**Who it is for**
- Coating shops hang small parts on plating racks and still lift these by hand, above wet tanks.
- We sell through system integrators, who install the machine, add station equipment and service it on site.

**Product**
- A floor-standing six-axis handling robot with a gripper for plating racks.
- 400 a year. Mid-priced: cost matters, but a stopped line costs the customer more.

**Work**
- Payload 20 kg at the tool flange, gripper included.
- Carries four racks at once, 160 N together. They travel hanging plumb, 40 mm apart.
- Each rack is 310 mm wide and 415 mm high. Its hook is 16 mm wide, has a 13.5 mm slot open at the bottom, and slopes at about 45° at its upper rear corner.
- Reach to the wrist centre: at least 1,500 mm from the robot's vertical axis.
- Takes hooks 800 to 1,200 mm above the floor, 1,200 mm from that axis.
- Stations stand all round: a full turn at the base.
- At least 150°/s on the three main axes and 300°/s on the wrist.
- Repeatability ±0.1 mm at the flange.

**Site**
- Overspray, drips and damp air: IP54.
- Four M16 anchors on a 340 mm square.
- Separate control cabinet, fed with three-phase 220 V: motor power up to 200 V, and 24 V. Air at 6 bar in 6 mm tube.
- Tool flange to ISO 9409-1-40-4-M6.
- At most 280 kg, lifted in by crane.

**Safety and service**
- No rack may drop, and no arm may sink, when power or air fails.
- The wrist can be exchanged on site.
- Routine upkeep must not lose the axes' zero positions.

**Making it**
- We machine, cut gears, fold and weld sheet, paint, assemble and test. Regular suppliers cover foundry work, forging, moulding, stamping, extrusion, heat treatment, gear finishing, textiles, seals and electronics.

# The design

**What the racks ask of the arm**

The racks weigh 160 N, or 16.3 kg, so 3.7 kg is left for the gripper. They hang far below the wrist. Carried plumb, their centre is about 0.20 m ahead of the bend axis, and the gripper's is 0.11 m ahead: 160 × 0.20 + 36 × 0.11 = 36 N m. With the hand level the levers grow to 0.78 and 0.35 m, and the wrist sees about 137 N m. I size the wrist for continuous work with hanging racks and let its peak torque cover the level pose.

With these racks the hooks lie 440 mm below the wrist centre and 200 mm ahead of it. A hook 1,200 high and 1,200 out therefore puts the wrist 1,640 up and 1,000 out. I set the shoulder 550 up and 200 out, which makes this point about 1,350 mm from the shoulder. A 680 mm lower arm, and a forearm of 800 mm offset by 170, give 680 + 818 = 1,498 mm. Reach from the vertical axis is 1,698 mm.

**Where the motors go**

A parallel link would let the elbow motor sit low, but it locks near its dead centres. With motor and reducer on the elbow axis the joint turns through 252°. I hang the forearm on one side of a single lower arm. A fork would need two arms and would close in on the folded forearm. The single arm is twisted by the offset load: 85 kg × 9.81 × 0.178 m = 148 N m. A box section, 137 by 63 mm at its waist with 9 mm faces, takes that easily, at 148 / (2 × 0.127 × 0.054 × 0.009) = 1.2 MPa of shear where the box is closed, even with two core openings in its inner face, and both reducer seats are milled in one holding.

The three wrist motors weigh 3.2 kg each. At the wrist they would add 9.6 × 9.81 × 0.82 = 77 N m at the shoulder. With estimated link masses the stretched arm already asks (40 × 0.34 + 57 × 0.79 + 8 × 1.5 + 20 × 1.7) × 9.81 = 1,030 N m there. The shoulder motor gives 9.5 × 145 × 0.8 = 1,100 N m, so the motors stay behind the elbow. The elbow needs about 325 N m and has 4.8 × 121 × 0.8 = 460.

The main axes get cycloidal reducers and the wrist gets strain wave units, because ordinary gear play at this reach would use up the ±0.1 mm. The waist reducer is hollow, with its motor beside it, so the cables rise through the middle.

**Three shafts through one tube**

Three concentric shafts run down the forearm: a 12 mm bar, a 22/14 tube and an outer tube with a 24 mm bore. Whirling decides their size. The inner two, tied by a steady ring halfway along and taken as pinned over 0.56 m, whirl near 8,700 rpm. They run at up to 4,900.

The two inner shafts end in sliding splines. Their bevel gears sit on short shafts held by the wrist's own bearings, so the forearm's length and warmth never reach the meshes. Ten M5 screws hold the wrist: 10 × 9 kN × 0.1 × 50 mm = 450 N m of friction, against a roll peak of 281. After these come out, and the tool lines are taken off the gripper, it slides off as a unit.

The bend unit is rated for 82 N m and peaks at 178, the roll unit for 99 and 281. Both cover 36 N m continuously and 137 briefly. Twelve M5 hold the bend unit's hub: 12 × 9 kN × 0.1 × 36 mm = 390 N m. I estimate an emergency stop at 330. That is over the unit's own 178, so its momentary limit must be checked, and the stop softened if it is passed.

The bevels have straight teeth. Spiral ones would run more quietly at 11 m/s, so these are lapped in pairs after hardening. Like the bevels, the wrist's spur gears are case-hardened 16MnCr5; their flanks are honed. Shims set each bevel mesh.

**Holding four hooks**

Plain hooks on a bar would let the racks swing at every stop. The hanger is therefore an upright stainless blade, 12 by 39 mm, with one notch for each hook, 40 mm apart. Its ridge and notches lead in a hook that is nearly 4 mm off. A 50 mm air cylinder then pushes a polyurethane roller onto each hook's sloped corner. At 6 bar it gives 0.6 × 1,963 = 1,180 N, of which I count on 900 lastingly and 1,170 at most, or about 225 to 290 N a hook. Two bushes guide the push rod, because the clamp bar is offset 32 mm and would otherwise bend the piston rod.

A check valve on the cylinder keeps the air in when a hose comes off. The solenoid valve holds the clamp shut without current, and every motor has a spring-applied brake.

**Castings, sheet and cloth**

At 400 a year, sand castings suit the large hollow pieces: die-casting tools would not pay, and weldments would need many seams and more machining. They get mostly 1 to 2° of draft, about 3 mm of stock on milled faces, and cores that leave through openings the machine needs anyway, except in the lower arm, which has two openings for its core alone. The base is cast iron, the turret and lower arm ductile iron. From the elbow outward I use A356-T6, because that mass loads the shoulder. With the hand level, about 330 N m at the forearm's root makes only 7 MPa in a 107/94 tube, so stiffness and casting set its 7 mm wall.

Connector boxes are folded from 1.5 mm steel, with foam gaskets under rim and lid. O-rings or liquid gasket close most other fixed joints; lip seals, sealed bearings and the reducers' own seals close the turning ones. Rigid covers would have to follow the shoulder's 215° of travel. A coated-cloth jacket follows it, and keeps overspray off most of the base, turret and lower arm, and off the cables there.

**Cables and end stops**

Between two clamps, 0.5 m of harness takes the waist's ±180°. A free loop of 530 mm passes the shoulder, where I work out a need of 490. The gripper's lines have 870 mm over the wrist, against 820. Both margins are slim: a trial at the axes' ends must confirm them, or the loops grow.

A fixed stop cannot allow a full turn, since its own width is lost. The turret's dog instead pushes a swinging lever from one cheek to the other, which leaves 3° beyond each end. A runaway at full speed bends the lever, and it is then renewed.

**Putting it together**

The waist reducer is screwed to the upturned turret and then to the base from inside, on a stand. Shoulder reducer, motor and lower arm follow. The upper arm is built on a bench: long shafts from the front, wheels from the back, then motor plate, roll unit, wrist and motors. Once it is on the lower arm, the swing body and tool flange complete the hand. Harness, boxes, gripper and jacket come last.

An M16 eyebolt, rated 700 kg, on the elbow housing lifts the folded robot. The backup cell hangs under the base box's lid on a long lead and is changed while the cabinet feeds the encoders, so the zeros stay.

**Check against the brief**

- Payload: by estimate the drives carry it with hanging racks. The shoulder's 1,030 of 1,100 N m must be reworked with weighed links, which get lighter if it runs over. The gripper adds up to about 3.7 kg (aluminium 1.7, steel bars 1.0, cylinder 0.7, small parts 0.3), which leaves no reserve; to be weighed, and trimmed if over. Full racks may be held level only briefly, and only once a test has cleared the gripper's side screws. Against the racks' weight alone, each must hold 160 × 0.48 / (2 × 0.028) = 1,370 N by friction, or 13.7 kN of preload at 0.1: too much under M6 heads on aluminium, so the claws need dowels first.
- Reach: met, 1,698 mm. Hook positions: met, about 1,350 of 1,498 mm used at the farthest.
- Full turn: met, but the harness then works at its rated twist of 360° a metre, with no margin, and at the stops passes it, at 366°. It needs more free length or cables rated higher.
- Speed: met. 170°/s on the main axes, 360, 360 and 500 on the wrist; the motors stay under their limits, the bend motor only just, at 5,980 of 6,000 rpm when the roll axis turns at full speed too. At long reach the controller must slow the shoulder's acceleration to keep the waist bearing under 2,450 N m.
- Repeatability: to be tested.
- Mass: 248 kg estimated, against 280; to be weighed.
- IP54: to be tested with the cables in place.
- Power or air loss: brakes, valve and check valve provide for it; holding time to be tested. The shoulder's brake must hold 1,030 / 145 = 7.1 N m, a rating still to be written into its order.
- Flange (four M6 on a 40 mm circle), anchors (18 mm holes on a 340 mm square), supply (200 V, 24 V, 6 mm air tube), wrist exchange (ten screws, then its zeros are set anew) and cell change: met.
- Cost: not costed.

design.py (build123d, millimetres) builds the pieces and their assembly, and ends with product, the parts list, where each made piece names the folder of its shop programs. Its other words: bodies: what moves as one, the first standing still; joins: how the copies of a body hold; joints: a tree, each at 0 in the pose drawn; stops: copies that meet at the end of a range; couples: gears, screws, belts and cables; followers: pushed along until they touch; cables: drawn only; order: each copy with the way it comes from, and how far; show: about six seconds of the product at work; stands: false if it is held, hung or bolted down; mounted: what a wall, door or bench holds; pushed: stays until it is moved on; yearly: how many are made in a year; spec: the ratings, loads, sizes and flows of such a product; drives: what moves each axis; tools: tool points with their payload. Part 1 of 5:

FILE: design.py
"""Six-axis handling robot, 20 kg payload, with rack gripper, valve box and fabric jacket."""

import functools
import math
from typing import NamedTuple

from build123d import *


# ---------------------------------------------------------------- axes and pose
SHOULDER_OUT, SHOULDER_UP = 200, 550  # from the waist axis and the floor; under the jacket
LOWER_ARM, ELBOW_OFFSET, FOREARM, HAND = 680, 170, 800, 135
LEAN, PITCH, BEND = 45, 17, 97  # lower arm back from upright, forearm above level, wrist bent down

X, Y, Z = Vector(1, 0, 0), Vector(0, 1, 0), Vector(0, 0, 1)
FLOOR = Location()
SIDE = Location(Plane.XZ)  # x to the rear, y up, z to the robot's left
SHOULDER = SIDE * Pos(-SHOULDER_OUT, SHOULDER_UP)
LOWER = SHOULDER * Rot(0, 0, 90 - LEAN)  # x from shoulder to elbow
UPPER = LOWER * Pos(LOWER_ARM, 0) * Rot(0, 0, LEAN - 90 - PITCH)  # on the elbow axis, x to the rear
FORE_IN_UPPER = Pos(0, ELBOW_OFFSET) * Rot(0, -90, 0)
FORE = UPPER * FORE_IN_UPPER  # on the roll axis: x to the left, y up, z forward
WRIST = FORE * Pos(0, 0, FOREARM)
SWING = WRIST * Rot(BEND, 0, 0)
FLIP = Rot(180, 0, 0)
ACROSS = Location(Plane((0, 0, 0), Y, X))  # z to the left, as along the bend axis

# ---------------------------------------------------------------- fits and standards
EDGE = 0.5  # lead-in chamfer
SLIP, TIGHT, RUN = 0.04, 0.02, 0.1  # off a pilot, onto a pressed seat, round a journal in a bought unit
SEAT = 0.005  # k5: a ground shaft is so much over its size, and a bearing's bore so much under
HOUSED = 0.01  # M7, for an outer ring that turns under its load; one that stands is housed to size, J7
SLOT_PLAY, SLOT_TRAVEL = 0.02, 1  # of a dowel in its slot, across and along
SHIM = 0.5  # behind each bevel gear; the ring is picked from 0.3 to 0.7, to set the mesh
PLAY_SHIM = 1  # behind a pinion shaft's far bearing; picked after the mesh shim, from 0.6 to 1.4, to lie just under the shaft's shoulder
DRAFT, STOCK = 1.5, 3  # of castings
PITCHES = {3: 0.5, 4: 0.7, 5: 0.8, 6: 1, 8: 1.25, 10: 1.5, 12: 1.75, 16: 2}
CLEAR = {3: 3.4, 4: 4.5, 5: 5.5, 6: 6.6, 8: 9, 10: 11, 12: 13.5, 16: 18}
CAP_HEADS = {3: (5.5, 2.5), 4: (7, 3), 5: (8.5, 4), 6: (10, 5), 8: (13, 6), 10: (16, 8), 12: (18, 10)}  # ISO 4762: across, key
BUTTON_HEADS = {4: (7.6, 2.2, 2.5), 5: (9.5, 2.75, 3), 8: (14, 4.4, 5)}  # ISO 7380: across, high, key
SINKS = {4: 8, 5: 10, 6: 11, 8: 15, 10: 18, 12: 20}
CORD, GROOVE_WIDTH, GROOVE_DEPTH = 2, 3, 1.5  # O-rings in face grooves
GASKET, GASKET_FITTED, FOAM, FOAM_FITTED = 2, 1.6, 3, 2  # flat gaskets of solid rubber, and of self-adhesive closed-cell EPDM
KEYS = {2: (1.2, 1), 3: (1.8, 1.4), 6: (3.5, 2.8)}  # DIN 6885 width: depth in the shaft, depth in the hub
BEARINGS = {6000: (10, 26, 8), 6800: (10, 19, 5), 6804: (20, 32, 7), 6806: (30, 42, 7), 6814: (70, 90, 10), 6901: (12, 24, 6), 6904: (20, 37, 9), 6906: (30, 47, 9)}
CIRCLIP_GROOVE, CIRCLIP_WIDTH = 9.6, 1.1  # DIN 471, for a shaft of 10
WAIST_SEAL, ROLL_SEAL, BELL_SEAL, FLANGE_SEAL = (55, 72, 8), (32, 47, 7), (32, 45, 7), (70, 80, 5)  # DIN 3760
HUB_SCREW = (5, 6)  # ISO 4026, opposite the key, on a motor's h6 shaft


class Motor(NamedTuple):
    """A flanged servo motor: z = 0 is the flange's face, and the shaft points to +z."""

    frame: float
    flange: float
    pilot: float
    pilot_high: float
    circle: float
    screw: int
    shaft: float
    shoulder: float
    reach: float
    stator: float
    brake: float
    cap: float

    @property
    def length(self):
        return self.stator + self.brake + self.cap


class Cycloid(NamedTuple):
    """A two-stage cycloidal reducer: z = 0 is the carrier's face, and the motor lies toward -z."""

    outside: float
    circle: float
    screws: int
    screw: int
    pilot: float
    carrier: float
    deep: float
    hub_circle: float
    hub_screw: int
    ratio: int


MAIN_MOTOR = Motor(130, 14, 110, 6, 145, 8, 22, 12, 55, 170, 55, 45)  # waist and shoulder
ELBOW_MOTOR = MAIN_MOTOR._replace(stator=125, brake=50)
WRIST_MOTOR = Motor(80, 10, 70, 3, 90, 5, 19, 16, 40, 95, 40, 42)
SHOULDER_UNIT = Cycloid(221, 203, 16, 10, 184, 164, 72, 136, 12, 145)
ELBOW_UNIT = Cycloid(183, 167, 12, 8, 148, 132, 62, 112, 10, 121)
CARRIER_FACE, CASE_SEAT, CASE_FLANGE, PLANETS, INPUT_D = 149, 112, 18, 8, 34  # to the left of the middle plane
HUB_ANGLES = [group + step for group in (60, 180, 300) for step in (-23, 0, 23)]
MODULE, BACKLASH = 1.5, 0.05  # spur gears; each gear of a pair is thinned so much
# The wrist's spur gears run at up to 17 m/s and its bevels at 11. They are cut with room for the quench, and go out to have their flanks finished once they are hard:
# the spurs are honed to DIN 3962 grade 6, and the bevels lapped and marked in pairs. The shop has no machine for either
WRIST_BACKLASH = 0.075  # 0.15 in each mesh, 0.01 at the flange


# ---------------------------------------------------------------- features
def plane(origin, way):
    return Plane(origin, Y if abs(way.X) > 0.9 else X, way)


def ring(centre, way, d, angles):
    """Points on a bolt circle; angles is a list, or a count that straddles the axes."""
    if isinstance(angles, int):
        angles = [360 * (k + 0.5) / angles for k in range(angles)]
    return [plane(centre, way).from_local_coords(polar(d / 2, a)) for a in angles]


def polar(r, angle):
    return r * math.cos(math.radians(angle)), r * math.sin(math.radians(angle))


def moved(spots, shift):
    return [Vector(p) + shift for p in spots]


def seen_from(frame, spots):
    """Points given in a frame, as they lie in the frame's parent."""
    return [(frame * Pos(p)).position for p in spots]


def rod(d, length, origin=(0, 0, 0), way=Z):
    return Solid.make_cylinder(d / 2, length, plane(origin, way))


def cone(d0, d1, length, origin, way):
    return Solid.make_cone(d0 / 2, d1 / 2, length, plane(origin, way))


def block(low, high, r=0, about=Axis.Z):
    box = Solid.make_box(*(Vector(high) - Vector(low)), Plane(Vector(low)))
    return box.fillet(r, box.edges().filter_by(about)) if r else box


class Flat(NamedTuple):
    """A milled face: all between two corners is cut away, by a cutter that comes from way."""

    name: str
    way: Vector
    low: tuple
    high: tuple
    r: float = 0

    def solids(self):
        return [block(self.low, self.high, self.r, Axis((0, 0, 0), self.way))]


class Ledge(Flat):
    """A flat beside a high wall: a face mill runs along it, and stays within its width."""


class Bore(NamedTuple):
    """A round seat with its mouth at centre; cored is the hole that is there before."""

    name: str
    way: Vector
    centre: tuple
    d: float
    depth: float
    cored: float = 0
    fit: bool = True

    def solids(self):
        lead = LeadIn(*self[:4]).solids() if self.fit else []
        return [rod(self.d, self.depth, self.centre, -self.way), *lead]


class LeadIn(NamedTuple):
    """The chamfer at the mouth of a seat that is bored from its other end."""

    name: str
    way: Vector
    centre: tuple
    d: float

    def solids(self):
        return [cone(self.d + 2 * EDGE, self.d - 2 * EDGE, 2 * EDGE, self.centre, -self.way)]


class Groove(NamedTuple):
    """A face groove for an O-ring of that bore."""

    name: str
    way: Vector
    centre: tuple
    bore: float

    def solids(self):
        mean = self.bore + CORD
        return [rod(mean + GROOVE_WIDTH, GROOVE_DEPTH, self.centre, -self.way) - rod(mean - GROOVE_WIDTH, GROOVE_DEPTH, self.centre, -self.way)]


class BackFace(NamedTuple):
    """The far side of a flange or a wall, cut from way with a disc cutter, from the diameter start to the diameter end."""

    name: str
    way: Vector
    centre: tuple
    start: float
    end: float
    width: float = 5

    def solids(self):
        inner, outer = sorted((self.start + math.copysign(2, self.start - self.end), self.end))
        return [rod(outer, self.width, self.centre, -self.way) - rod(inner, self.width, self.centre, -self.way)]


class Holes(NamedTuple):
    """Equal holes. kind: through, blind, tap, tap through or ream; sink: a counterbore's diameter and depth."""

    name: str
    way: Vector
    spots: list
    d: float
    depth: float
    kind: str = "through"
    sink: tuple = ()

    @property
    def drill(self):
        return round(self.d - PITCHES[self.d], 1) if "tap" in self.kind else self.d

    @property
    def drilled(self):
        return self.depth + 3 * PITCHES[self.d] if self.kind == "tap" else self.depth

    def solids(self):
        out = []
        for p in map(Vector, self.spots):
            out.append(rod(self.d, self.depth, p, -self.way))
            if self.kind == "tap":
                out.append(rod(self.drill, self.drilled, p, -self.way))
            if self.sink:
                out.append(rod(*self.sink, p, -self.way))
        return out


class DowelSlot(NamedTuple):
    """For the dowel that only clocks a piece: it points toward the dowel or pilot that locates it, so that their distance may scatter."""

    name: str
    way: Vector
    centre: tuple
    toward: tuple
    d: float
    depth: float

    def outline(self, inset=0):
        with BuildSketch(Plane(self.centre, Vector(self.toward) - Vector(self.centre), self.way)) as slot:
            SlotCenterToCenter(SLOT_TRAVEL, self.d + SLOT_PLAY - 2 * inset)
        return slot.sketch.face()

    def solids(self):
        return [Solid.extrude(self.outline(), -self.way * self.depth)]


class Recess(NamedTuple):
    """A turned groove round z, from the diameter d down to floor."""

    name: str
    z0: float
    z1: float
    d: float
    floor: float

    def solids(self):
        return [spun(stepped(self.z0, (self.d + 1, self.z1)), stepped(self.z0, (self.floor, self.z1)))]


class Keyseat(NamedTuple):
    """A slot for a parallel key on the +x side of a shaft along z."""

    shaft: float
    width: int
    length: float
    middle: float

    @property
    def floor(self):
        return self.shaft / 2 - KEYS[self.width][0]

    @property
    def place(self):
        return Location(Plane((self.floor, 0, self.middle), Z, X))

    def solids(self):
        return [make_key(self.width, self.length).moved(self.place)]


def machine(features):
    """Cuts the features from the part that is being built."""
    if cutters := [solid for feature in features for solid in feature.solids()]:
        add(cutters, mode=Mode.SUBTRACT)


def motor_seat(name, motor, centre, way, cored, depth, thread):
    """Pilot bore, O-ring groove and four threads for a motor's flange."""
    return {
        f"{name} pilot": Bore(f"{name} pilot", way, centre, motor.pilot, depth, cored),
        f"{name} groove": Groove(f"{name} O-ring groove", way, centre, motor.pilot + 4),
        f"{name} screws": Holes(f"{name} screws", way, ring(centre, way, motor.circle, 4), motor.screw, *thread),
    }


def mastering(spot, way):
    """Each axis has such a hole in both its links. A gauge with two pins enters the pair only at that axis's zero"""
    return Holes("mastering hole", way, [spot], 4, 6, "ream")


def hub_thread(hub, bore, z):
    return Holes("set screw", -X, [(-hub / 2, 0, z)], HUB_SCREW[0], (hub - bore) / 2 + 1, "tap through")


def broken(steps, hollow=None, edge=EDGE):
    """The half section (r, z) of a turned piece, from its (d, z) steps outside and inside, with square outer corners chamfered."""
    inside = hollow or [(0, steps[0][1]), (0, steps[-1][1])]
    loop = [Vector(d / 2, z) for d, z in [*steps, *inside[::-1]]]
    out = []
    for a, p, b in zip([loop[-1], *loop], loop, [*loop[1:], loop[0]]):
        u, v = p - a, b - p
        if p.X and u.normalized().cross(v.normalized()).Z > 0.999:
            c = min(edge, 0.4 * u.length, 0.4 * v.length)
            out += [p - u.normalized() * c, p + v.normalized() * c]
        else:
            out.append(p)
    return [(p.X, p.Y) for p in out]


def section(steps, hollow=None, edge=EDGE):
    return Face(Wire.make_polygon([(r, 0, z) for r, z in broken(steps, hollow, edge)]))


def stepped(start, *runs):
    """(d, z) steps from (d, z where that diameter ends) runs."""
    ends = [start, *(z for _, z in runs)]
    return [(d, z) for (d, z1), z0 in zip(runs, ends) for z in (z0, z1)]


def spun(steps, hollow=None, at=FLOOR, edge=0.0):
    """A body of revolution about the z axis of at."""
    inside = hollow or [(0, steps[0][1]), (0, steps[-1][1])]
    face = section(steps, hollow, edge) if edge else Face(Wire.make_polygon([(d / 2, 0, z) for d, z in [*steps, *inside[::-1]]]))
    return Solid.revolve(face, 360, Axis.Z).moved(at)


def drafted(outline, low, parting, high, r=0, taper=DRAFT):
    """A cast prism that narrows both ways from its parting, with its end edges rounded."""
    with BuildPart() as body:
        for end in (low, high):
            if end != parting:
                extrude(outline.moved(Pos(0, 0, parting)), end - parting, dir=Z, taper=taper)
        if r:
            fillet([e for e in body.edges() if e.bounding_box().size.Z < 0.01 and abs(e.center().Z - parting) > 0.01], r)
    return body.part


def tapered(body, frame, low, high):
    """Gives draft to two faces that stand square on the parting: frame has its z along the pull, and they lie at low and high of its x."""
    return body & drafted(oblong(low, -200, high, 200, 1), -70, 0, 70).moved(frame)


def rounded(points, r):
    with BuildSketch() as outline:
        make_face(Wire.make_polygon([(x, y, 0) for x, y in points]).edges())
        fillet(outline.vertices(), r)
    face = outline.face()
    return face if face.normal_at().Z > 0 else -face


def oblong(x0, y0, x1, y1, r):
    return rounded([(x0, y0), (x1, y0), (x1, y1), (x0, y1)], r)


def keyway(bore, width, z0, z1):
    return block((0, -width / 2, z0), (bore / 2 + KEYS[width][1], width / 2, z1))


def motor_key(shaft, z0, z1, width=6):
    return block((0, TIGHT - width / 2, z0), (shaft / 2 + width - KEYS[width][0], width / 2 - TIGHT, z1))


def hexagon(across, z0, z1):
    return Solid.extrude(Face(Wire.make_polygon([(*polar(across / math.sqrt(3), a), z0) for a in range(0, 360, 60)])), (0, 0, z1 - z0))


def involute(r, base):
    pressure = math.acos(min(base / r, 1))
    return math.tan(pressure) - pressure


def gap_angle(r, teeth, module, backlash):
    """Half the angle of a tooth gap at radius r, 20 degree involute."""
    pitch = module * teeth / 2
    base = pitch * math.cos(math.radians(20))
    return math.pi / 2 / teeth + backlash / 2 / pitch - involute(pitch, base) + involute(r, base)


def spur_outline(teeth, z, module=MODULE, backlash=BACKLASH, addendum=1):
    """A spur gear's outline at height z, with a tooth on +x."""
    pitch = module * teeth / 2
    radii = (pitch - 1.25 * module, pitch - 0.2 * module, pitch + addendum * module)
    edges = []
    for k in range(teeth):
        middle, step = 2 * math.pi * (k + 0.5) / teeth, 2 * math.pi / teeth
        down, up = ([Vector(*polar(r, math.degrees(middle + s * gap_angle(r, teeth, module, backlash))), z) for r in radii] for s in (-1, 1))
        crest = [Vector(*polar(radii[2], math.degrees(a)), z) for a in (middle + step / 2, middle + step - gap_angle(radii[2], teeth, module, backlash))]
        edges += [Edge.make_three_point_arc(*down[::-1]), Edge.make_line(down[0], up[0]), Edge.make_three_point_arc(*up), Edge.make_three_point_arc(up[2], *crest)]
    return Face(Wire(edges))


def tooth_gaps(teeth, z0, z1, module=MODULE, backlash=BACKLASH):
    """What the hob takes from a blank."""
    return Solid.extrude(Face(Wire.make_circle(module * teeth, Plane.XY.offset(z0)), [spur_outline(teeth, z0, module, backlash).outer_wire()]), (0, 0, z1 - z0))


SPLINE_MODULE, SPLINE_PLAY = 0.5, 0.03


class Spline(NamedTuple):
    """Involute teeth on a shaft's end, from z0 to z1; the hob runs out into a neck."""

    teeth: int
    z0: float
    z1: float

    @property
    def outside(self):
        return SPLINE_MODULE * (self.teeth + 2)

    @property
    def neck(self):
        return SPLINE_MODULE * (self.teeth - 3)

    def solids(self):
        return [tooth_gaps(self.teeth, self.z0, self.z1, SPLINE_MODULE, SPLINE_PLAY)]


class SplineSocket(NamedTuple):
    """Broached from z0 to z1, in a hole that goes deeper for the chips."""

    teeth: int
    z0: float
    z1: float

    @property
    def hole(self):
        return round(SPLINE_MODULE * (self.teeth - 1.4), 1)

    @property
    def outline(self):
        return spur_outline(self.teeth, self.z0, SPLINE_MODULE, 0, 1.2)

    def solids(self):
        return [Solid.extrude(self.outline, (0, 0, self.z1 - self.z0))]


def meshed(place, teeth, mate, mate_teeth, middle=0, mate_middle=0):
    """Turns a gear about its z axis until its teeth stand in the gaps of its mate."""
    here = (place.inverse() * mate * Pos(0, 0, mate_middle)).position
    there = (mate.inverse() * place * Pos(0, 0, middle)).position
    turn = math.degrees(math.atan2(here.Y, here.X) + math.atan2(there.Y, there.X) * mate_teeth / teeth) + 180 / teeth
    return place * Rot(0, 0, turn % (360 / teeth))


# ---------------------------------------------------------------- standard parts
@functools.cache
def make_cap_screw(d, length):
    across, key = CAP_HEADS[d]
    with BuildPart() as screw:
        revolve(section([(d - 1, -length), (d, 0.5 - length), (d, 0), (across, 0), (across, 0.9 * d), (across - 0.2 * d, d)], edge=0.05), Axis.Z)
        add(hexagon(key, 0.45 * d, d), mode=Mode.SUBTRACT)
    return screw.part


@functools.cache
def make_button_screw(d, length):
    across, high, key = BUTTON_HEADS[d]
    with BuildPart() as screw:
        add(spun([(d - 1, -length), (d, 0.5 - length), (d, 0), (across, 0), (across, 0.15 * high), (0.9 * across, 0.4 * high), (0.45 * across, high)]))
        add(hexagon(key, 0.4 * high, high), mode=Mode.SUBTRACT)
    return screw.part


@functools.cache
def make_dowel(d, length):
    with BuildPart() as dowel:
        revolve(section(stepped(0, (d, length)), edge=d / 10), Axis.Z)
    return dowel.part


@functools.cache
def make_key(width, length):
    with BuildPart() as key:
        with BuildSketch():
            SlotOverall(length, width)
        extrude(amount=width)
    return key.part


@functools.cache
def make_o_ring(bore):
    with BuildPart() as o_ring:
        Torus((bore + CORD) / 2, CORD / 2)
    return o_ring.part


def make_inner_ring(number):
    bore, outside, width = BEARINGS[number]
    with BuildPart() as race:
        revolve(section(stepped(0, (bore + 0.32 * (outside - bore), width)), stepped(0, (bore - SEAT, width)), 0.3), Axis.Z)
    return race.part


def make_outer_ring(number):
    bore, outside, width = BEARINGS[number]
    shield, land = bore + 0.32 * (outside - bore) + RUN, bore + 0.68 * (outside - bore)
    with BuildPart() as race:
        revolve(section(stepped(0, (outside, width)), stepped(0, (land, 0.3), (shield, width - 0.3), (land, width)), 0.3), Axis.Z)
    return race.part


def make_ring(bore, outside, thick):
    """A washer, a shim, a bush or a roller."""
    with BuildPart() as plain:
        revolve(section(stepped(0, (outside, thick)), stepped(0, (bore, thick)), min(0.3, thick / 10)), Axis.Z)
    return plain.part


def make_circlip():
    """DIN 471, for a shaft of 10."""
    with BuildPart() as circlip:
        with BuildSketch():
            with Locations((-0.3, 0)):
                Circle(6.3)
            with Locations((6, -2.1), (6, 2.1)):
                Circle(1.5)
                Circle(0.75, mode=Mode.SUBTRACT)
            Circle(CIRCLIP_GROOVE / 2, mode=Mode.SUBTRACT)
            with Locations((6, 0)):
                Rectangle(6, 1.4, mode=Mode.SUBTRACT)
        extrude(amount=1)
    return circlip.part


def make_lip_seal(bore, outside, width):
    """The lip points to -z."""
    with BuildPart() as seal:
        add(spun(stepped(0, (outside, width)), [(outside - 2, 0), (outside - 2, width - 1.5), (bore + 4, width - 1.5), (bore + 2.5, 1), (bore, 1.5), (bore, 2), (bore + 2, width)], edge=0.3))
    return seal.part


def make_grease_nipple():
    """DIN 71412 A, M6."""
    with BuildPart() as nipple:
        add(spun([(6, -5.5), (6, 3), (4.5, 4), (4.5, 6), (6.5, 7.5), (4, 10)]))
        add(hexagon(8, 0, 3))
    return nipple.part


def make_pillar(length):
    """A hexagon spacer, M5 male and female."""
    with BuildPart() as pillar:
        add(hexagon(8, 0, length))
        add(rod(5, 8, way=-Z))
        add(rod(5, 12, (0, 0, length), -Z), mode=Mode.SUBTRACT)
    return pillar.part


BUMPER_NOSE, BUMPER_TAIL, BUMPER_PITCH, BUMPER_WIDE, BUMPER_HIGH, BUMPER_SEAT = 30, 32, 21, 32, 28, 16
BUMPER_SCREW, BUMPER_SPIGOT = 10, (16, 8)  # the two hollow spigots and their screws shear at some 170 kN
SPIGOT_PLAY = 0.15  # so that both enter, though their distance scatters


def make_bumper():
    """Struck on its +x end. The screws clamp a steel core, which is one solid with its polyurethane facing"""
    (d, long), spots = BUMPER_SPIGOT, [(x, 0, BUMPER_HIGH) for x in (0, -BUMPER_PITCH)]
    with BuildPart() as bumper:
        extrude(oblong(-BUMPER_TAIL, -BUMPER_WIDE / 2, BUMPER_NOSE, BUMPER_WIDE / 2, 3), BUMPER_HIGH)
        add([spun([(d - 1, 0.5 - long), (d - SPIGOT_PLAY, 1 - long), (d - SPIGOT_PLAY, 0)], at=Pos(x, 0)) for x, _, _ in spots])
        machine([Holes("screws", Z, spots, CLEAR[BUMPER_SCREW], BUMPER_HIGH + long, sink=(SINKS[BUMPER_SCREW], BUMPER_HIGH - BUMPER_SEAT))])
    return bumper.part


def bumper_threads(places, way):
    return Holes("stop screws", way, [spot for place in places for spot in seen_from(place, [(0, 0, 0), (-BUMPER_PITCH, 0, 0)])], BUMPER_SCREW, 26.5, "tap", BUMPER_SPIGOT)


# ---------------------------------------------------------------- servo motors
def motor_outline(motor, z):
    """The square body, with its corners fluted for the flange screws."""
    with BuildSketch() as outline:
        RectangleRounded(motor.frame - 2, motor.frame - 2, 4)
        with PolarLocations(motor.circle / 2 + 0.1 * motor.frame, 4, 45):
            Circle(0.1 * motor.frame + SINKS[motor.screw] / 2 + 1, mode=Mode.SUBTRACT)
    return outline.face().moved(Pos(0, 0, z))


def motor_plugs(motor):
    """Where the power and brake lead, and the encoder lead, leave the motor."""
    return Vector(0, motor.frame / 2 + 12, -motor.stator - motor.brake / 2), Vector(0, 0.33 * motor.frame + 12, 10 - motor.length)


def make_stator(motor):
    with BuildPart() as stator:
        with BuildSketch():
            RectangleRounded(motor.frame, motor.frame, 0.07 * motor.frame)
        extrude(amount=-motor.flange)
        extrude(motor_outline(motor, -motor.stator), motor.stator - motor.flange, dir=Z)
        add(spun(stepped(0, (motor.pilot - SLIP, motor.pilot_high)), edge=0.3))
        with Locations((0, 0, -(motor.stator + motor.flange) / 2)), PolarLocations(motor.frame / 2, 4):
            Box(4, 0.4 * motor.frame, 0.7 * motor.stator, mode=Mode.SUBTRACT)
        add(spun(stepped(-motor.stator, (motor.shaft + 3 + RUN, 12 - motor.stator), (0.5 * motor.frame + 1, -18), (motor.shaft + 3 + RUN, motor.pilot_high))), mode=Mode.SUBTRACT)
        machine([Holes("flange", Z, ring((0, 0, 0), Z, motor.circle, 4), CLEAR[motor.screw], motor.flange)])
    return stator.part


def make_brake(motor):
    back = -motor.stator - motor.brake
    with BuildPart() as brake:
        extrude(motor_outline(motor, back), motor.brake, dir=Z)
        chamfer(brake.faces().sort_by(Axis.Z)[-1].edges(), 0.6)
        add(rod(0.24 * motor.frame, 16, motor_plugs(motor)[0], -Y))
        add(spun(stepped(back, (13, -motor.stator - 15), (0.6 * motor.frame + 2, -motor.stator - 9), (motor.shaft + 4, -motor.stator))), mode=Mode.SUBTRACT)
    return brake.part


def make_encoder(motor):
    front, back, fins = -motor.stator - motor.brake, -motor.length, 24
    cap = 0.66 * motor.frame
    with BuildPart() as encoder:
        add(spun([(cap - 8, back), (cap, back + 4), (cap, front - 3), (0.9 * motor.frame, front - 3), (0.9 * motor.frame, front)]))
        fin = Face(Wire.make_polygon([(cap / 2 - 2, -1.2, front - 2), (0.44 * motor.frame, -1.2, front - 2), (0.42 * motor.frame, -1.2, front - 8), (cap / 2 - 2, -1.2, back + 19)]))
        with PolarLocations(0, fins):
            add(Solid.extrude(fin, (0, 2.4, 0)))
        add(rod(14, 16, motor_plugs(motor)[1], -Y))
        add(spun(stepped(back + 6, (cap - 10, front - 12), (13, front))), mode=Mode.SUBTRACT)
    return encoder.part


def make_rotor(motor):
    """Shaft with its key, magnet drum, brake disc and code disc."""
    code, disc = -motor.stator - motor.brake - 18, -motor.stator - 14
    with BuildPart() as rotor:
        revolve(section(stepped(code, (0.4 * motor.frame, code + 2), (12, disc), (0.6 * motor.frame, disc + 4), (motor.shaft + 3, 12.1 - motor.stator), (0.5 * motor.frame, -18.1),
                                (motor.shaft + 3, motor.shoulder), (motor.shaft - 2 * SEAT, motor.reach)), edge=0.3), Axis.Z)
        add(motor_key(motor.shaft, motor.shoulder + 2, motor.reach - 3))
    return rotor.part


# ---------------------------------------------------------------- shoulder and elbow reducers
def make_cycloid_case(unit):
    seat = CASE_SEAT - CARRIER_FACE
    with BuildPart() as case:
        revolve(section(stepped(-unit.deep, (unit.pilot - SLIP, seat), (unit.outside, seat + CASE_FLANGE), (unit.pilot, -7)),
                        stepped(-unit.deep, (unit.carrier + RUN, 16 - unit.deep), (unit.carrier + 6 + RUN, -22), (unit.carrier + RUN, -7)), 0.3), Axis.Z)
        machine([Holes("case", Z, ring((0, 0, seat + CASE_FLANGE), Z, unit.circle, unit.screws), CLEAR[unit.screw], CASE_FLANGE)])
    return case.part


def carrier_threads(unit):
    return Holes("carrier", Z, ring((0, 0, 0), Z, unit.hub_circle, HUB_ANGLES), unit.hub_screw, 24, "tap")


def make_cycloid_carrier(unit):
    """With its three crank ends and planet wheels"""
    planet = unit.carrier / 2 - INPUT_D / 2 - 3
    with BuildPart() as carrier:
        revolve(section(stepped(-unit.deep, (unit.carrier, 16.1 - unit.deep), (unit.carrier + 6, -22.1), (unit.carrier - SLIP, 0)), stepped(-unit.deep, (INPUT_D + 1, 0)), 0.3), Axis.Z)
        for spot in ring((0, 0, 0), Z, INPUT_D + 1.5 + planet, (0, 120, 240)):
            add([rod(16, PLANETS, spot - Z * unit.deep, -Z), rod(planet, PLANETS - 3, spot - Z * (unit.deep + 1), -Z)])
        machine([carrier_threads(unit)])
    return carrier.part


INPUT_THREAD = hub_thread(INPUT_D, MAIN_MOTOR.shaft, 2 * MAIN_MOTOR.shoulder)


def make_input_gear(motor, flange):
    """The reducer's sun gear, drawn from the face of its motor, which lies at flange."""
    with BuildPart() as gear:
        revolve(section(stepped(motor.shoulder, (INPUT_D, CASE_SEAT - flange))), Axis.Z)
        add([rod(motor.shaft, motor.reach + 1), keyway(motor.shaft, 6, 0, motor.reach)], mode=Mode.SUBTRACT)
        machine([INPUT_THREAD])
    return gear.part


# ---------------------------------------------------------------- base and waist; under the jacket
FOOT, FOOT_THICK, ANCHORS, BASE_TOP, BASE_WALL, BASE_ROOF = 400, 26, 340, 290, 12, 40
BASE_COLUMN = [(330, FOOT_THICK), (250, 85), (212, 150), (202, BASE_TOP)]
BASE_PAD, BASE_PAD_WIDE, BASE_PAD_TOP, BASE_WINDOW = 176, 202, 173, (90, 48)
BASE_BOX_UP, WINDOW_UP, EARTH_AT = 100, 106, (-74, 92)
BOARD, BOARD_THICK, BOARD_LIFT = (84, 38), 1.6, 6
BOARD_SPOTS = [(x * (BOARD[0] / 2 - 4.5), y * (BOARD[1] / 2 - 4.5)) for x in (-1, 1) for y in (-1, 1)]
HOLDER_PEGS = [(-23.25, 13), (23.25, 1)]  # Keystone 2460 holder for an AA cell
WAIST_CARRIER, WAIST_SEAT, WAIST_HUB_CIRCLE, WAIST_BORE, WAIST_SINK = 176, BASE_TOP - 4, 140, 72, 20
WAIST_CASE, WAIST_CIRCLE, WAIST_PILOT, WAIST_FLANGE, WAIST_DEEP = 250, 233, 200, 28, 76
WAIST_ANGLES = [22.5 * (k + 0.5) for k in range(1, 15)]  # none under the pinion
DOG_ANGLES = WAIST_ANGLES[5:9]  # the four screws in front also hold the dog
WAIST_RATIO, WAIST_WHEEL, WAIST_PINION = 36.75, 104, 32
WAIST_MESH = MODULE * (WAIST_WHEEL + WAIST_PINION) / 2
TURRET_FOOT, TURRET_PAD = 350, 425
WHEEL_LOW, WHEEL_HIGH = 372, 390
# The centre gear stands on the reducer's own bearing. A 6814 in the turret, on the wheel's other side, takes 820 of the pinion's 1190 N.
# Its outer ring slides into a seat that is 0.5 deeper than it needs, so that the case screws don't clamp the gear
CENTRE_BEARING, CENTRE_BEARING_AT, CENTRE_FLOAT = BEARINGS[6814], WHEEL_HIGH + 6, 0.5
TUBE_D, TUBE_BORE, TUBE_FLANGE, TUBE_THICK, TUBE_CIRCLE, TUBE_TOP = 55, 48, 90, 4, 74, 436
TUBE_FOOT = WAIST_SEAT - 8.5
BASE_BOX_SPOTS = [(BASE_PAD, y, BASE_BOX_UP + z) for y in (-80, 80) for z in (-52, 52)]
WINDOW_CLAMP, WINDOW_SPOTS = (120, 58, 14), [(x, y) for x in (-53, 53) for y in (-20, 20)]
# The cables in the window's clamp: across, up
WINDOW_WAYS = {"waist motor": (22, 11), "waist encoder": (12, -11), "shoulder motor": (4, 11), "shoulder encoder": (2, -11), "power": (-16, 11), "signal": (-14, -11), "air": (30, -11)}
# The waist's stop is a lever that the dog pushes over against one cheek or the other, so that the turret has a whole turn, and 3 degrees more each way.
LEVER_UP, LEVER_FLOOR, LEVER_ROOM, LEVER_POCKET, LEVER_SWING, CHEEK_TOP, CHEEK_HALF = 200, 106, 20, 34, 18, 262, 62
PIVOT_D, PIVOT_SUNK, PIVOT_THREAD, PIVOT_LONG = 16, 5, 12, 18  # ISO 7379
DRAIN_WAY, DRAIN_UP, DRAIN_OUT = Vector(*polar(1, 120)), 259, 49  # between two groups of the carrier's screws

BASE_CUTS = {
    "sole": Flat("sole", -Z, (-FOOT / 2 - 45, -FOOT / 2 - 45, -STOCK), (FOOT / 2 + 45, FOOT / 2 + 45, 0)),
    "top": Flat("top face", Z, (-150, -150, BASE_TOP), (150, 150, BASE_TOP + STOCK)),
    "pilot": Bore("carrier pilot", Z, (0, 0, BASE_TOP), WAIST_CARRIER, BASE_TOP - WAIST_SEAT, 44),
    "tube": Bore("tube seat", Z, (0, 0, WAIST_SEAT), TUBE_FLANGE, WAIST_SEAT - TUBE_FOOT, 44),
    "way": Bore("harness way", Z, (0, 0, TUBE_FOOT), 52, BASE_ROOF - 11, 44, False),
    "groove": Groove("O-ring groove", Z, (0, 0, WAIST_SEAT), 116),
    "tube groove": Groove("tube O-ring groove", Z, (0, 0, TUBE_FOOT), 58),
    "carrier": Holes("carrier screws", -Z, ring((0, 0, BASE_TOP - BASE_ROOF - 2), -Z, WAIST_HUB_CIRCLE, HUB_ANGLES), CLEAR[12], BASE_ROOF - 2, sink=(WAIST_SINK, 4)),
    "drain": Holes("grease drain", Z, [DRAIN_WAY * DRAIN_OUT + Z * WAIST_SEAT], 6.8, WAIST_SEAT - DRAIN_UP, "blind", (12, 4)),
    "tube screws": Holes("tube screws", Z, ring((0, 0, TUBE_FOOT), Z, TUBE_CIRCLE, 4), 4, 11, "tap"),
    "anchors": Holes("anchor holes", -Z, [(x * ANCHORS / 2, y * ANCHORS / 2, 0) for x in (-1, 1) for y in (-1, 1)], CLEAR[16], FOOT_THICK),
    "pins": Holes("locating pins", Z, [(0, y * (FOOT / 2 - 16), FOOT_THICK) for y in (-1, 1)], 12, FOOT_THICK, "ream"),
    "pad": Flat("box pad", X, (BASE_PAD, -BASE_PAD_WIDE / 2 - 25, FOOT_THICK + 6), (BASE_PAD + 8, BASE_PAD_WIDE / 2 + 25, BASE_PAD_TOP + 25), 10),
    "window": Flat("harness window", X, (BASE_PAD - 22, -BASE_WINDOW[0] / 2, WINDOW_UP - BASE_WINDOW[1] / 2), (BASE_PAD, BASE_WINDOW[0] / 2, WINDOW_UP + BASE_WINDOW[1] / 2), 12),
    "box": Holes("box pillars", X, BASE_BOX_SPOTS, 5, 10, "tap"),
    "earth": Holes("earth screw", X, [(BASE_PAD, *EARTH_AT)], 6, 10.5, "tap"),
    "clamp": Holes("window clamp screws", X, [(BASE_PAD, y, WINDOW_UP + z) for y, z in WINDOW_SPOTS], 4, 8, "tap"),
    "pocket": Flat("stop lever's pocket", X, (LEVER_FLOOR, -LEVER_POCKET, LEVER_UP - 20), (LEVER_FLOOR + LEVER_ROOM + 4, LEVER_POCKET, CHEEK_TOP + 14), 10),
    "pivot seat": Bore("pivot's seat", X, (LEVER_FLOOR, 0, LEVER_UP), PIVOT_D, PIVOT_SUNK),
    "pivot": Holes("pivot's thread", X, [(LEVER_FLOOR - PIVOT_SUNK, 0, LEVER_UP)], PIVOT_THREAD, 15, "tap through"),
}
BASE_HOLES = {
    "outlet way": Holes("grease outlet", DRAIN_WAY, [DRAIN_WAY * 103 + Z * DRAIN_UP], 6.8, 103 - DRAIN_OUT + 4, "blind"),
    "outlet": Holes("grease outlet's thread", DRAIN_WAY, [DRAIN_WAY * 103 + Z * DRAIN_UP], 8, 12, "tap"),
    "mastering": mastering((0, 102, BASE_TOP - 16), Y),
}


@functools.cache
def base_room():
    """The core, which stands on a print under the sole."""
    under = BASE_TOP - BASE_ROOF
    with BuildPart() as room:
        add(spun([(BASE_COLUMN[0][0] - 29, -30), (BASE_COLUMN[0][0] - 26, -STOCK), *((d - 2.6 * BASE_WALL, z - 3) for d, z in BASE_COLUMN[:-1]), (172, under - 8), (156, under), (46, under), (42, BASE_TOP + 25)]))
        add(drafted(oblong(40, 18 - BASE_PAD_WIDE / 2, BASE_PAD - 15, BASE_PAD_WIDE / 2 - 18, 14), -25, -STOCK, BASE_PAD_TOP - 14, 5))
    return room.part


@functools.cache
def base_casting():
    with BuildPart() as base:
        add(drafted(oblong(-FOOT / 2, -FOOT / 2, FOOT / 2, FOOT / 2, 30), -STOCK, -STOCK, FOOT_THICK, 4))
        add(spun([*BASE_COLUMN[:-1], (BASE_COLUMN[-1][0], BASE_TOP + STOCK)]))
        add(drafted(oblong(40, -BASE_PAD_WIDE / 2, BASE_PAD + 6, BASE_PAD_WIDE / 2, 10), 10, 10, BASE_PAD_TOP, 5))
        add(drafted(oblong(60, -CHEEK_HALF, LEVER_FLOOR + LEVER_ROOM + 2, CHEEK_HALF, 8), BASE_PAD_TOP - 6, BASE_PAD_TOP - 6, CHEEK_TOP, 3))
        rib = Solid.make_loft([Wire.make_polygon([(90, -t, z), (end, -t, z), (end, t, z), (90, t, z)]) for end, t, z in ((215, 9, 20), (100, 5, 145))])
        with PolarLocations(0, 2, 135, 180):
            add(rib)
        add(base_room(), mode=Mode.SUBTRACT)
    return base.part


def make_base():
    with BuildPart() as base:
        add(base_casting())
        machine([*BASE_CUTS.values(), *BASE_HOLES.values()])
    return base.part


LEVER_LONG, LEVER_HUB, LEVER_TIP, LEVER_PLAY = 98, 16, 8, 0.25
LEVER_LAND = [((LEVER_POCKET - y * polar(1, LEVER_SWING)[1]) / polar(1, LEVER_SWING)[0], y) for y in (42, 74)]  # lies flat on a cheek
LEVER_SIDE = [(LEVER_HUB - 3, -LEVER_HUB), *LEVER_LAND, (LEVER_TIP, LEVER_LONG)]
LEVER_OUTLINE = [*LEVER_SIDE, *((-x, y) for x, y in LEVER_SIDE[::-1])]
LEVER_CUTS = {"pivot": Bore("pivot", Z, (0, 0, LEVER_ROOM - LEVER_PLAY), PIVOT_D, LEVER_ROOM)}


def make_stop_lever():
    """It bears the drive's peak, 21 kN. A runaway at full speed bends it, and it is renewed."""
    with BuildPart() as lever:
        extrude(rounded(LEVER_OUTLINE, 3).moved(Pos(0, 0, LEVER_PLAY)), LEVER_ROOM - 2 * LEVER_PLAY)
        machine(LEVER_CUTS.values())
    return lever.part


def make_pivot_screw():
    with BuildPart() as screw:
        revolve(section(stepped(-PIVOT_SUNK - PIVOT_LONG, (PIVOT_THREAD, -PIVOT_SUNK), (PIVOT_D - SLIP, LEVER_ROOM), (24, LEVER_ROOM + 11))), Axis.Z)
        add(hexagon(8, LEVER_ROOM + 5, LEVER_ROOM + 11), mode=Mode.SUBTRACT)
    return screw.part


DOG_TOP, DOG_THICK, DOG_RADII, DOG_SPREAD, DOG_NOSE, DOG_TIP = TURRET_FOOT - WAIST_FLANGE, 20, (103, 130), 41, 10, 284
DOG_NOSE_OUTLINE = (-LEVER_FLOOR - LEVER_ROOM, -DOG_NOSE, -LEVER_FLOOR, DOG_NOSE, 2)
DOG_HOLES = Holes("screws", -Z, ring((0, 0, DOG_TOP - DOG_THICK), -Z, WAIST_CIRCLE, DOG_ANGLES), CLEAR[10], DOG_THICK, sink=(SINKS[10], 10))


def dog_outline():
    with BuildSketch() as outline:
        Circle(DOG_RADII[1])
        Circle(DOG_RADII[0], mode=Mode.SUBTRACT)
        Polygon((0, 0), *(polar(2 * DOG_RADII[1], 180 + s * DOG_SPREAD) for s in (-1, 1)), align=None, mode=Mode.INTERSECT)
        fillet(outline.vertices(), 4)
    return outline.face()


def make_waist_dog():
    with BuildPart() as dog:
        extrude(dog_outline().moved(Pos(0, 0, DOG_TOP - DOG_THICK)), DOG_THICK, dir=Z)
        extrude(oblong(*DOG_NOSE_OUTLINE).moved(Pos(0, 0, DOG_TIP)), DOG_TOP - DOG_THICK - DOG_TIP, dir=Z)
        machine([DOG_HOLES])
    return dog.part


TUBE_SHAPE = stepped(0, (TUBE_FLANGE - SLIP, TUBE_THICK), (TUBE_D, TUBE_TOP - TUBE_FOOT)), stepped(0, (TUBE_BORE, TUBE_TOP - TUBE_FOOT))
TUBE_CUTS = {"screws": Holes("screws", -Z, ring((0, 0, 0), Z, TUBE_CIRCLE, 4), CLEAR[4], TUBE_THICK)}


def make_harness_tube():
    with BuildPart() as tube:
        revolve(section(*TUBE_SHAPE), Axis.Z)
        machine(TUBE_CUTS.values())
    return tube.part


WAIST_CARRIER_HOLES = Holes("carrier", -Z, ring((0, 0, 0), -Z, WAIST_HUB_CIRCLE, HUB_ANGLES), 12, 24, "tap")


def make_waist_carrier():
    with BuildPart() as carrier:
        revolve(section(stepped(0, (WAIST_CARRIER - SLIP, 26), (WAIST_CARRIER + 6, 58), (WAIST_CARRIER, WAIST_DEEP)), stepped(0, (WAIST_BORE, WAIST_DEEP)), 0.3), Axis.Z)
        machine([WAIST_CARRIER_HOLES])
    return carrier.part


def make_waist_case():
    seat = TURRET_FOOT - WAIST_SEAT
    with BuildPart() as case:
        revolve(section(stepped(10, (WAIST_PILOT + 4, seat - WAIST_FLANGE), (WAIST_CASE, seat), (WAIST_PILOT - SLIP, WAIST_DEEP)),
                        stepped(10, (WAIST_CARRIER + RUN, 25.9), (WAIST_CARRIER + 6 + RUN, 58.1), (WAIST_CARRIER + RUN, WAIST_DEEP)), 0.3), Axis.Z)
        machine([Holes("case", Z, ring((0, 0, seat), Z, WAIST_CIRCLE, WAIST_ANGLES), CLEAR[10], WAIST_FLANGE)])
    return case.part


def make_centre_gear():
    """The waist reducer's hollow input."""
    low, high, shoulder = (z - WAIST_SEAT for z in (WHEEL_LOW, WHEEL_HIGH, CENTRE_BEARING_AT))
    with BuildPart() as gear:
        extrude(spur_outline(WAIST_WHEEL, low), high - low, dir=Z)
        revolve(section(stepped(40, (WAIST_BORE - RUN, WAIST_DEEP + 0.1), (90, high - 1), (CENTRE_BEARING[0] + 5, shoulder), (CENTRE_BEARING[0] + SEAT, shoulder + CENTRE_BEARING[2]))), Axis.Z)
        add(rod(TUBE_D + 4, 2 * high), mode=Mode.SUBTRACT)
    return gear.part


# ---------------------------------------------------------------- turret, drawn in the frame SIDE
J2 = (-SHOULDER_OUT, SHOULDER_UP)
TURRET_DRUM, TURRET_RING, TURRET_LEFT, SHOULDER_MOTOR_FACE, SHOULDER_FLOOR = 264, 118, 106, -16, 13
TURRET_ROOF, CENTRE_SEAT = CENTRE_BEARING_AT, CENTRE_BEARING[2] + CENTRE_FLOAT
HOOD_TOP, LUG_HALF, LUG_THICK = TURRET_PAD + MAIN_MOTOR.length, 30, 11
SHOULDER_RANGE, DOG_OUT, DOG, STOP_OUT, STOP_BEYOND = (-60, 155), 131, 34, 128, 23.5  # forward from upright
STOP_ANGLES = (90 + SHOULDER_RANGE[0] - STOP_BEYOND, 90 + SHOULDER_RANGE[1] + STOP_BEYOND)
SHOULDER_STOPS = [Pos(*J2, CASE_SEAT) * Rot(0, 0, angle) * Pos(STOP_OUT, 0) * Rot(0, 0, turn) for angle, turn in zip(STOP_ANGLES, (90, -90))]
COLUMN = [(J2[0] - 80, J2[1] - 80), (-120, TURRET_FOOT + 10), (-60, TURRET_FOOT + 10), (-58, TURRET_PAD + 20), (J2[0] + 105, J2[1] + 45)]
COLUMN_POCKET, COLUMN_FLOOR = [(-158, 424), (-130, 390), (-80, 412), (-88, 472), (-100, 480), (-128, 448)], 8
# A clamp for the arm's harness: x along the cables, z up from its seat
ARM_CLAMP, ARM_CLAMP_SPOTS, ARM_CLAMP_UP = (14, 68, 32), [(0, y, 0) for y in (-27, 27)], 18
COLUMN_BACK = Location(Plane(COLUMN[3], Z, (Vector(COLUMN[4]) - Vector(COLUMN[3])).cross(Z))) * Rot(0, DRAFT, 0)
TURRET_CLAMP = COLUMN_BACK * Pos(92, -44)
GRIP_SPOTS, GRIP_LOW, GRIP_TOP = [(-8, y) for y in (-51, 51)], TUBE_TOP + 4, TUBE_TOP + 16
# The cables side by side in the harness tube: x, y, diameter
HARNESS = {"waist motor": (10, 10, 13), "waist encoder": (3, 19, 6), "shoulder motor": (-11, 10, 13), "shoulder encoder": (-3.5, 19, 6), "power": (-9, -9, 16), "signal": (7, -12, 14), "air": (17, -2, 6)}
ARM_HARNESS = {"power": (-7.5, -3), "signal": (8, -3), "air": (1, 8)}  # along the arm: across, up
UPRIGHT = Rot(-90, 0, 0)  # z up the waist axis

TURRET_CUTS = {
    "foot": Flat("foot", -Y, (-175, TURRET_FOOT - 6, -175), (175, TURRET_FOOT, 175)),
    "pilot": Bore("waist case pilot", -Y, (0, TURRET_FOOT, 0), WAIST_PILOT, 14, 168),
    "roof": Bore("gear room roof", -Y, (0, TURRET_ROOF - 4, 0), 96, 4, 56, False),
    "bearing": Bore("centre gear's bearing seat", -Y, (0, TURRET_ROOF, 0), CENTRE_BEARING[1], CENTRE_SEAT, 56),
    "relief": Bore("relief over the inner ring", -Y, (0, TURRET_ROOF + CENTRE_SEAT, 0), CENTRE_BEARING[1] - 5, 1.5, 56, False),
    "groove": Groove("waist O-ring groove", -Y, (0, TURRET_FOOT, 0), 208),
    "case": Holes("waist case screws", -Y, ring((0, TURRET_FOOT, 0), -Y, WAIST_CIRCLE, WAIST_ANGLES), 10, 20, "tap"),
    "clamping": Holes("clamping holes", -Y, ring((0, TURRET_FOOT, 0), -Y, WAIST_CIRCLE, (67.5, 112.5, 247.5, 292.5)), 8, 50),
    "pad": Flat("waist motor pad", Y, (-38, TURRET_PAD, -100), (205, TURRET_PAD + 7, 100), 10),
    "seal": Bore("seal seat", Y, (0, TURRET_PAD, 0), WAIST_SEAL[1], WAIST_SEAL[2], 56),
    "way": Bore("tube way", Y, (0, TURRET_PAD - WAIST_SEAL[2], 0), 62, 22, 56, False),
    **motor_seat("waist motor", MAIN_MOTOR, (WAIST_MESH, TURRET_PAD, 0), Y, 60, 7, (18, "tap")),
    "waist grease": Holes("waist grease", Y, [(22, TURRET_PAD, s * 50) for s in (-1, 1)], 6, 32, "tap through"),
    "clamp": Holes("harness clamp screws", Y, [(x, TURRET_PAD, -y) for x, y in GRIP_SPOTS], 5, 11, "tap"),
    "seat": Flat("shoulder case seat", Z, (J2[0] - 140, J2[1] - 153, CASE_SEAT), (J2[0] + 156, J2[1] + 140, CASE_SEAT + STOCK), 10),
    "shoulder pilot": Bore("shoulder case pilot", Z, (*J2, CASE_SEAT), SHOULDER_UNIT.pilot, 37, 172),
    "shoulder groove": Groove("shoulder O-ring groove", Z, (*J2, CASE_SEAT), SHOULDER_UNIT.pilot + 2.5),
    "shoulder case": Holes("shoulder case screws", Z, ring((*J2, CASE_SEAT), Z, SHOULDER_UNIT.circle, SHOULDER_UNIT.screws), 10, 20, "tap"),
    "stops": bumper_threads(SHOULDER_STOPS, Z),
    "motor pilot": Bore("shoulder motor pilot", Z, (*J2, SHOULDER_FLOOR), MAIN_MOTOR.pilot, SHOULDER_FLOOR - SHOULDER_MOTOR_FACE + 4, 100),
    "back": BackFace("shoulder motor pad", Z, (*J2, SHOULDER_MOTOR_FACE), MAIN_MOTOR.pilot, 178),
    "recess": BackFace("shoulder motor O-ring seat", Z, (*J2, SHOULDER_MOTOR_FACE + GROOVE_DEPTH), MAIN_MOTOR.pilot, MAIN_MOTOR.pilot + 2 * GROOVE_WIDTH),
    "shoulder motor screws": Holes("shoulder motor screws", -Z, ring((*J2, SHOULDER_MOTOR_FACE), -Z, MAIN_MOTOR.circle, 4), MAIN_MOTOR.screw, 18, "tap"),
    "shoulder grease": Holes("shoulder grease", -Z, ring((*J2, SHOULDER_MOTOR_FACE), -Z, 148, (0, 180)), 6, SHOULDER_FLOOR - SHOULDER_MOTOR_FACE, "tap through"),
}
TURRET_HOLES = {
    "drain": Holes("drain hole", Z, [(-132, 418, COLUMN_FLOOR)], 8, COLUMN_FLOOR - SHOULDER_MOTOR_FACE),
    "clamp": Holes("arm harness clamp screws", Plane(TURRET_CLAMP).z_dir, seen_from(TURRET_CLAMP, ARM_CLAMP_SPOTS), 5, 10, "tap"),
    "waist mastering": mastering((0, TURRET_FOOT + 15, -TURRET_DRUM / 2), -Z),
    "shoulder mastering": mastering((J2[0] - TURRET_RING + 2, J2[1], 80), -X),  # zero: the lower arm upright
}


def turret_room():
    """The waist gear room with its two openings, and the pinion's room."""
    return [spun([(168, TURRET_FOOT - 30), (168, TURRET_ROOF - 8), (158, TURRET_ROOF - 2), (56, TURRET_ROOF - 2), (56, TURRET_PAD + 30)], at=UPRIGHT),
            rod(60, TURRET_PAD + 30 - (WHEEL_LOW - 6), (WAIST_MESH, WHEEL_LOW - 6, 0), Y)]

@functools.cache
def turret_casting():
    """Parted on the middle plane; the gear room is cored."""
    with BuildSketch() as column:
        with Locations(J2):
            Circle(TURRET_RING)
        Polygon(*COLUMN, align=None)
    with BuildPart() as turret:
        add(drafted(column.face(), SHOULDER_MOTOR_FACE + 4, 0, TURRET_LEFT))
        add(spun([(160, TURRET_FOOT - 6), (TURRET_DRUM - 3, TURRET_FOOT - 2), (TURRET_DRUM, TURRET_FOOT + 1), (TURRET_DRUM, 380), (230, 396), (190, 410), (104, 415), (90, 421), (75, TURRET_PAD + 1.5), (50, TURRET_PAD + 3.5)], at=UPRIGHT))
        add(spun([(60, TURRET_FOOT + 4), (170, 402), (170, TURRET_PAD + 2), (54, TURRET_PAD + 6)], at=Pos(WAIST_MESH, 0) * UPRIGHT))
        add(drafted(oblong(-19, 402, 44, TURRET_PAD + 3.5, 3), -61, 0, 61))  # for the harness clamp and the grease nipples
        add(cone(2 * TURRET_RING - 6, 2 * TURRET_RING - 7, 9, (*J2, TURRET_LEFT), Z))
        add(cone(176, 174, 8, (*J2, SHOULDER_MOTOR_FACE + 5), -Z))
        for place, side in zip(SHOULDER_STOPS, (1, -1)):
            add(drafted(oblong(-BUMPER_TAIL - 5, side * 6 - 22, BUMPER_NOSE - 5, side * 6 + 22, 7), -8, 0, CASE_SEAT + STOCK - 1).moved(Pos(0, 0, -CASE_SEAT) * place))
        add(drafted(oblong(J2[0] - LUG_HALF, J2[1] + 100, J2[0] + LUG_HALF, HOOD_TOP, 8), -LUG_THICK, 0, LUG_THICK))  # the hood is tied to this lug
        add(spun([(104, SHOULDER_MOTOR_FACE - STOCK), (100, 0), (104, SHOULDER_FLOOR), (158, SHOULDER_FLOOR), (170, SHOULDER_FLOOR + 7), (178, CASE_SEAT + STOCK)], at=Pos(*J2)), mode=Mode.SUBTRACT)
        add(turret_room(), mode=Mode.SUBTRACT)
        extrude(rounded(COLUMN_POCKET, 9).moved(Pos(0, 0, COLUMN_FLOOR)), TURRET_DRUM / 2, dir=Z, taper=-DRAFT, mode=Mode.SUBTRACT)
    return turret.part


def make_turret():
    with BuildPart() as turret:
        add(turret_casting())
        machine([*TURRET_CUTS.values(), *TURRET_HOLES.values()])
    return turret.part


def make_harness_clamp():
    """Grips the harness on the turret, so that it twists in the tube and the base. Its halves and their rubber insert are one solid"""
    with BuildPart() as clamp:
        with BuildSketch(Plane.XY.offset(GRIP_LOW)):
            Circle(TUBE_D / 2 + 3)
            add(oblong(GRIP_SPOTS[0][0] - 8, GRIP_SPOTS[0][1] - 8, GRIP_SPOTS[1][0] + 8, GRIP_SPOTS[1][1] + 8, 6))
        extrude(amount=GRIP_TOP - GRIP_LOW)
        add([rod(14, GRIP_LOW - TURRET_PAD, (*p, TURRET_PAD)) for p in GRIP_SPOTS])
        add([rod(d, GRIP_TOP - GRIP_LOW, (x, y, GRIP_LOW)) for x, y, d in HARNESS.values()], mode=Mode.SUBTRACT)
        machine([Holes("screws", Z, [(*p, GRIP_TOP) for p in GRIP_SPOTS], CLEAR[5], GRIP_TOP - TURRET_PAD)])
    return clamp.part


def make_entry_frame(size, screw_spots, ways):
    """Grips the cables and closes the opening round them. The frame, its gasket and its split grommets are one solid"""
    long, wide, thick = size
    with BuildPart() as clamp:
        with BuildSketch():
            RectangleRounded(long, wide, 5)
            for core, spot in ways.items():
                with Locations(spot):
                    Circle(HARNESS[core][2] / 2, mode=Mode.SUBTRACT)
        extrude(amount=thick)
        machine([Holes("screws", Z, [(*p, thick) for p in screw_spots], CLEAR[4], thick)])
    return clamp.part


def make_window_clamp():
    """Keeps the waist's twist from the sockets."""
    return make_entry_frame(WINDOW_CLAMP, WINDOW_SPOTS, WINDOW_WAYS)


def make_elbow_clamp():
    """Keeps the elbow's travel from the plugs in its connector box."""
    return make_entry_frame(ELBOW_CLAMP, ELBOW_CLAMP_SPOTS, ARM_HARNESS)


def make_arm_clamp():
    """One at each end of the shoulder's free loop. Its halves and their rubber insert are one solid"""
    long, wide, high = ARM_CLAMP
    with BuildPart() as clamp:
        extrude(oblong(-long / 2, -wide / 2, long / 2, wide / 2, 3), high)
        add([rod(HARNESS[core][2], long, (-long / 2, y, ARM_CLAMP_UP + z), X) for core, (y, z) in ARM_HARNESS.items()], mode=Mode.SUBTRACT)
        machine([Holes("screws", Z, moved(ARM_CLAMP_SPOTS, Z * high), CLEAR[5], high)])
    return clamp.part


# ---------------------------------------------------------------- lower arm, drawn in the frame LOWER
HUB_R, HEAD_R, FLANK_R = 112, 108, 1300
ARM_IN, ARM_PARTING, ARM_OUT, ARM_WALL, ARM_PAD, ARM_POCKET = 147, 178, 210, 9, 145, 190
HEAD_RIM, HEAD_RIB, HEAD_BOSS, RIB_ANGLES = 11, 26, 30, (0, 120, 240)
ARM_ROOM, ARM_WINDOWS, ARM_WINDOW = (165, 525), (250, 400), (90, 56)
ARM_SCREW_SEAT = CARRIER_FACE + 27
J3, ELBOW_MARK = (LOWER_ARM, 0), -30
ELBOW_RANGE, ELBOW_BEYOND, ELBOW_STOP_OUT = (12, 264), 3, 73  # between the two arms
ELBOW_STOPS = [Pos(x, s * ELBOW_STOP_OUT, ARM_IN) * Rot(0, 0, s * 90) * FLIP for x, s in ((582, -1), (558, 1))]  # the first meets its face below the conduit entry
HUB_CLAMP = Pos(-15.5, 0, ARM_OUT)  # on two of the hub's ribs
CLAMP_AT, CLAMP_SPOTS = 515, [(x, y) for x in (-16, 16) for y in (-46, 46)]
HEAD_BOSSES = [*ring((*J3, ARM_OUT + 2), Z, 122, RIB_ANGLES), *ring((*J3, ARM_OUT + 2), Z, 190, (0,)), *ring((*J3, ARM_OUT + 2), Z, 214, (146, 214))]
PANEL_SPOTS = [(x, y, ARM_IN) for x in (190, 325, 440) for y in (-50, 50)]


def arm_hub_cuts(name, unit, centre):
    return {
        f"{name} pad": Flat(f"{name} pad", -Z, (centre[0] - 112, -112, ARM_PAD - STOCK), (centre[0] + 112, 112, ARM_PAD), 30),
        f"{name} pilot": Bore(f"{name} carrier pilot", -Z, (*centre, ARM_PAD), unit.carrier, CARRIER_FACE - ARM_PAD, 70),
        f"{name} groove": Groove(f"{name} O-ring groove", -Z, (*centre, CARRIER_FACE), unit.hub_circle - 24),
        f"{name} screws": Holes(f"{name} carrier screws", Z, ring((*centre, ARM_POCKET + 3), Z, unit.hub_circle, HUB_ANGLES), CLEAR[unit.hub_screw], ARM_POCKET + 3 - CARRIER_FACE,
                                sink=(SINKS[unit.hub_screw], ARM_POCKET + 3 - ARM_SCREW_SEAT)),
        f"{name} grease": Holes(f"{name} grease outlet", Z, [(*centre, ARM_OUT)], 8, 36, "tap through"),
    }


ARM_CUTS = {
    **arm_hub_cuts("shoulder", SHOULDER_UNIT, (0, 0)),
    **arm_hub_cuts("elbow", ELBOW_UNIT, J3),
    "stops": bumper_threads(ELBOW_STOPS, -Z),
    "harness": Holes("harness clamp screws", Z, seen_from(HUB_CLAMP, ARM_CLAMP_SPOTS), 5, 10, "tap"),
    "panel": Holes("jacket screws", -Z, PANEL_SPOTS, 5, ARM_WALL + 1, "tap through"),
    "bosses": Holes("cover threads", Z, HEAD_BOSSES, 6, 10, "tap"),
    "pockets": Holes("threads in the head's pockets", Z, ring((*J3, ARM_POCKET), Z, 152, 6), 6, 10, "tap"),
    "clamp": Holes("clamp screws", Z, [(CLAMP_AT + x, y, ARM_OUT) for x, y in CLAMP_SPOTS], 6, ARM_WALL + 1, "tap through"),
}
ARM_HOLES = Holes("clamping holes", Z, [(x + s, 0, ARM_OUT) for x in ARM_WINDOWS for s in (-28, 28)], 8, ARM_WALL)  # under the sleeve
ARM_MASTERING = [mastering((0, HUB_R, ARM_PARTING), Y), mastering(Vector(*J3, ARM_PARTING) + Vector(*polar(HEAD_R, ELBOW_MARK)), Vector(*polar(1, ELBOW_MARK)))]


def arm_outline(inset=0):
    """Hub and head, joined by two hollow arcs."""
    a, b = HUB_R + FLANK_R, HEAD_R + FLANK_R
    along = (a * a - b * b + LOWER_ARM**2) / (2 * LOWER_ARM)
    centre, head = Vector(along, math.sqrt(a * a - along * along)), Vector(J3)
    hub_end, head_end = centre.normalized() * (HUB_R - inset), head + (centre - head).normalized() * (HEAD_R - inset)
    waist = centre - Y * (FLANK_R + inset)
    low = lambda p: Vector(p.X, -p.Y)
    arcs = [(hub_end, X * (inset - HUB_R), low(hub_end)), (low(hub_end), low(waist), low(head_end)), (low(head_end), head + X * (HEAD_R - inset), head_end), (head_end, waist, hub_end)]
    return Face(Wire([Edge.make_three_point_arc(*arc) for arc in arcs]))


def ribbed_pockets(radius):
    """Three pockets between the ribs of a hub."""
    with BuildSketch() as pockets:
        Circle(radius - HEAD_RIM)
        with PolarLocations(radius / 2, 3):
            Rectangle(radius, HEAD_RIB, mode=Mode.SUBTRACT)
        Circle(HEAD_BOSS, mode=Mode.SUBTRACT)
        fillet(pockets.vertices(), 9)
    return pockets.faces()


@functools.cache
def arm_room():
    """The core, with two prints through the inner wall."""
    with BuildSketch(Plane.XY.offset(ARM_IN + ARM_WALL)) as outline:
        add(arm_outline(ARM_WALL + 1))
        with Locations((sum(ARM_ROOM) / 2, 0)):
            Rectangle(ARM_ROOM[1] - ARM_ROOM[0] + 30, 2 * HUB_R, mode=Mode.INTERSECT)
        fillet(outline.vertices(), 14)
    with BuildPart() as room:
        extrude(outline.sketch, ARM_OUT - ARM_IN - 2 * ARM_WALL)
        fillet(room.edges().filter_by(Plane.XY), 4)
        with BuildSketch(Plane.XY.offset(ARM_IN - 25)):
            with Locations(*[(x, 0) for x in ARM_WINDOWS]):
                SlotOverall(*ARM_WINDOW)
        extrude(amount=25 + ARM_WALL + 1)
    return room.part
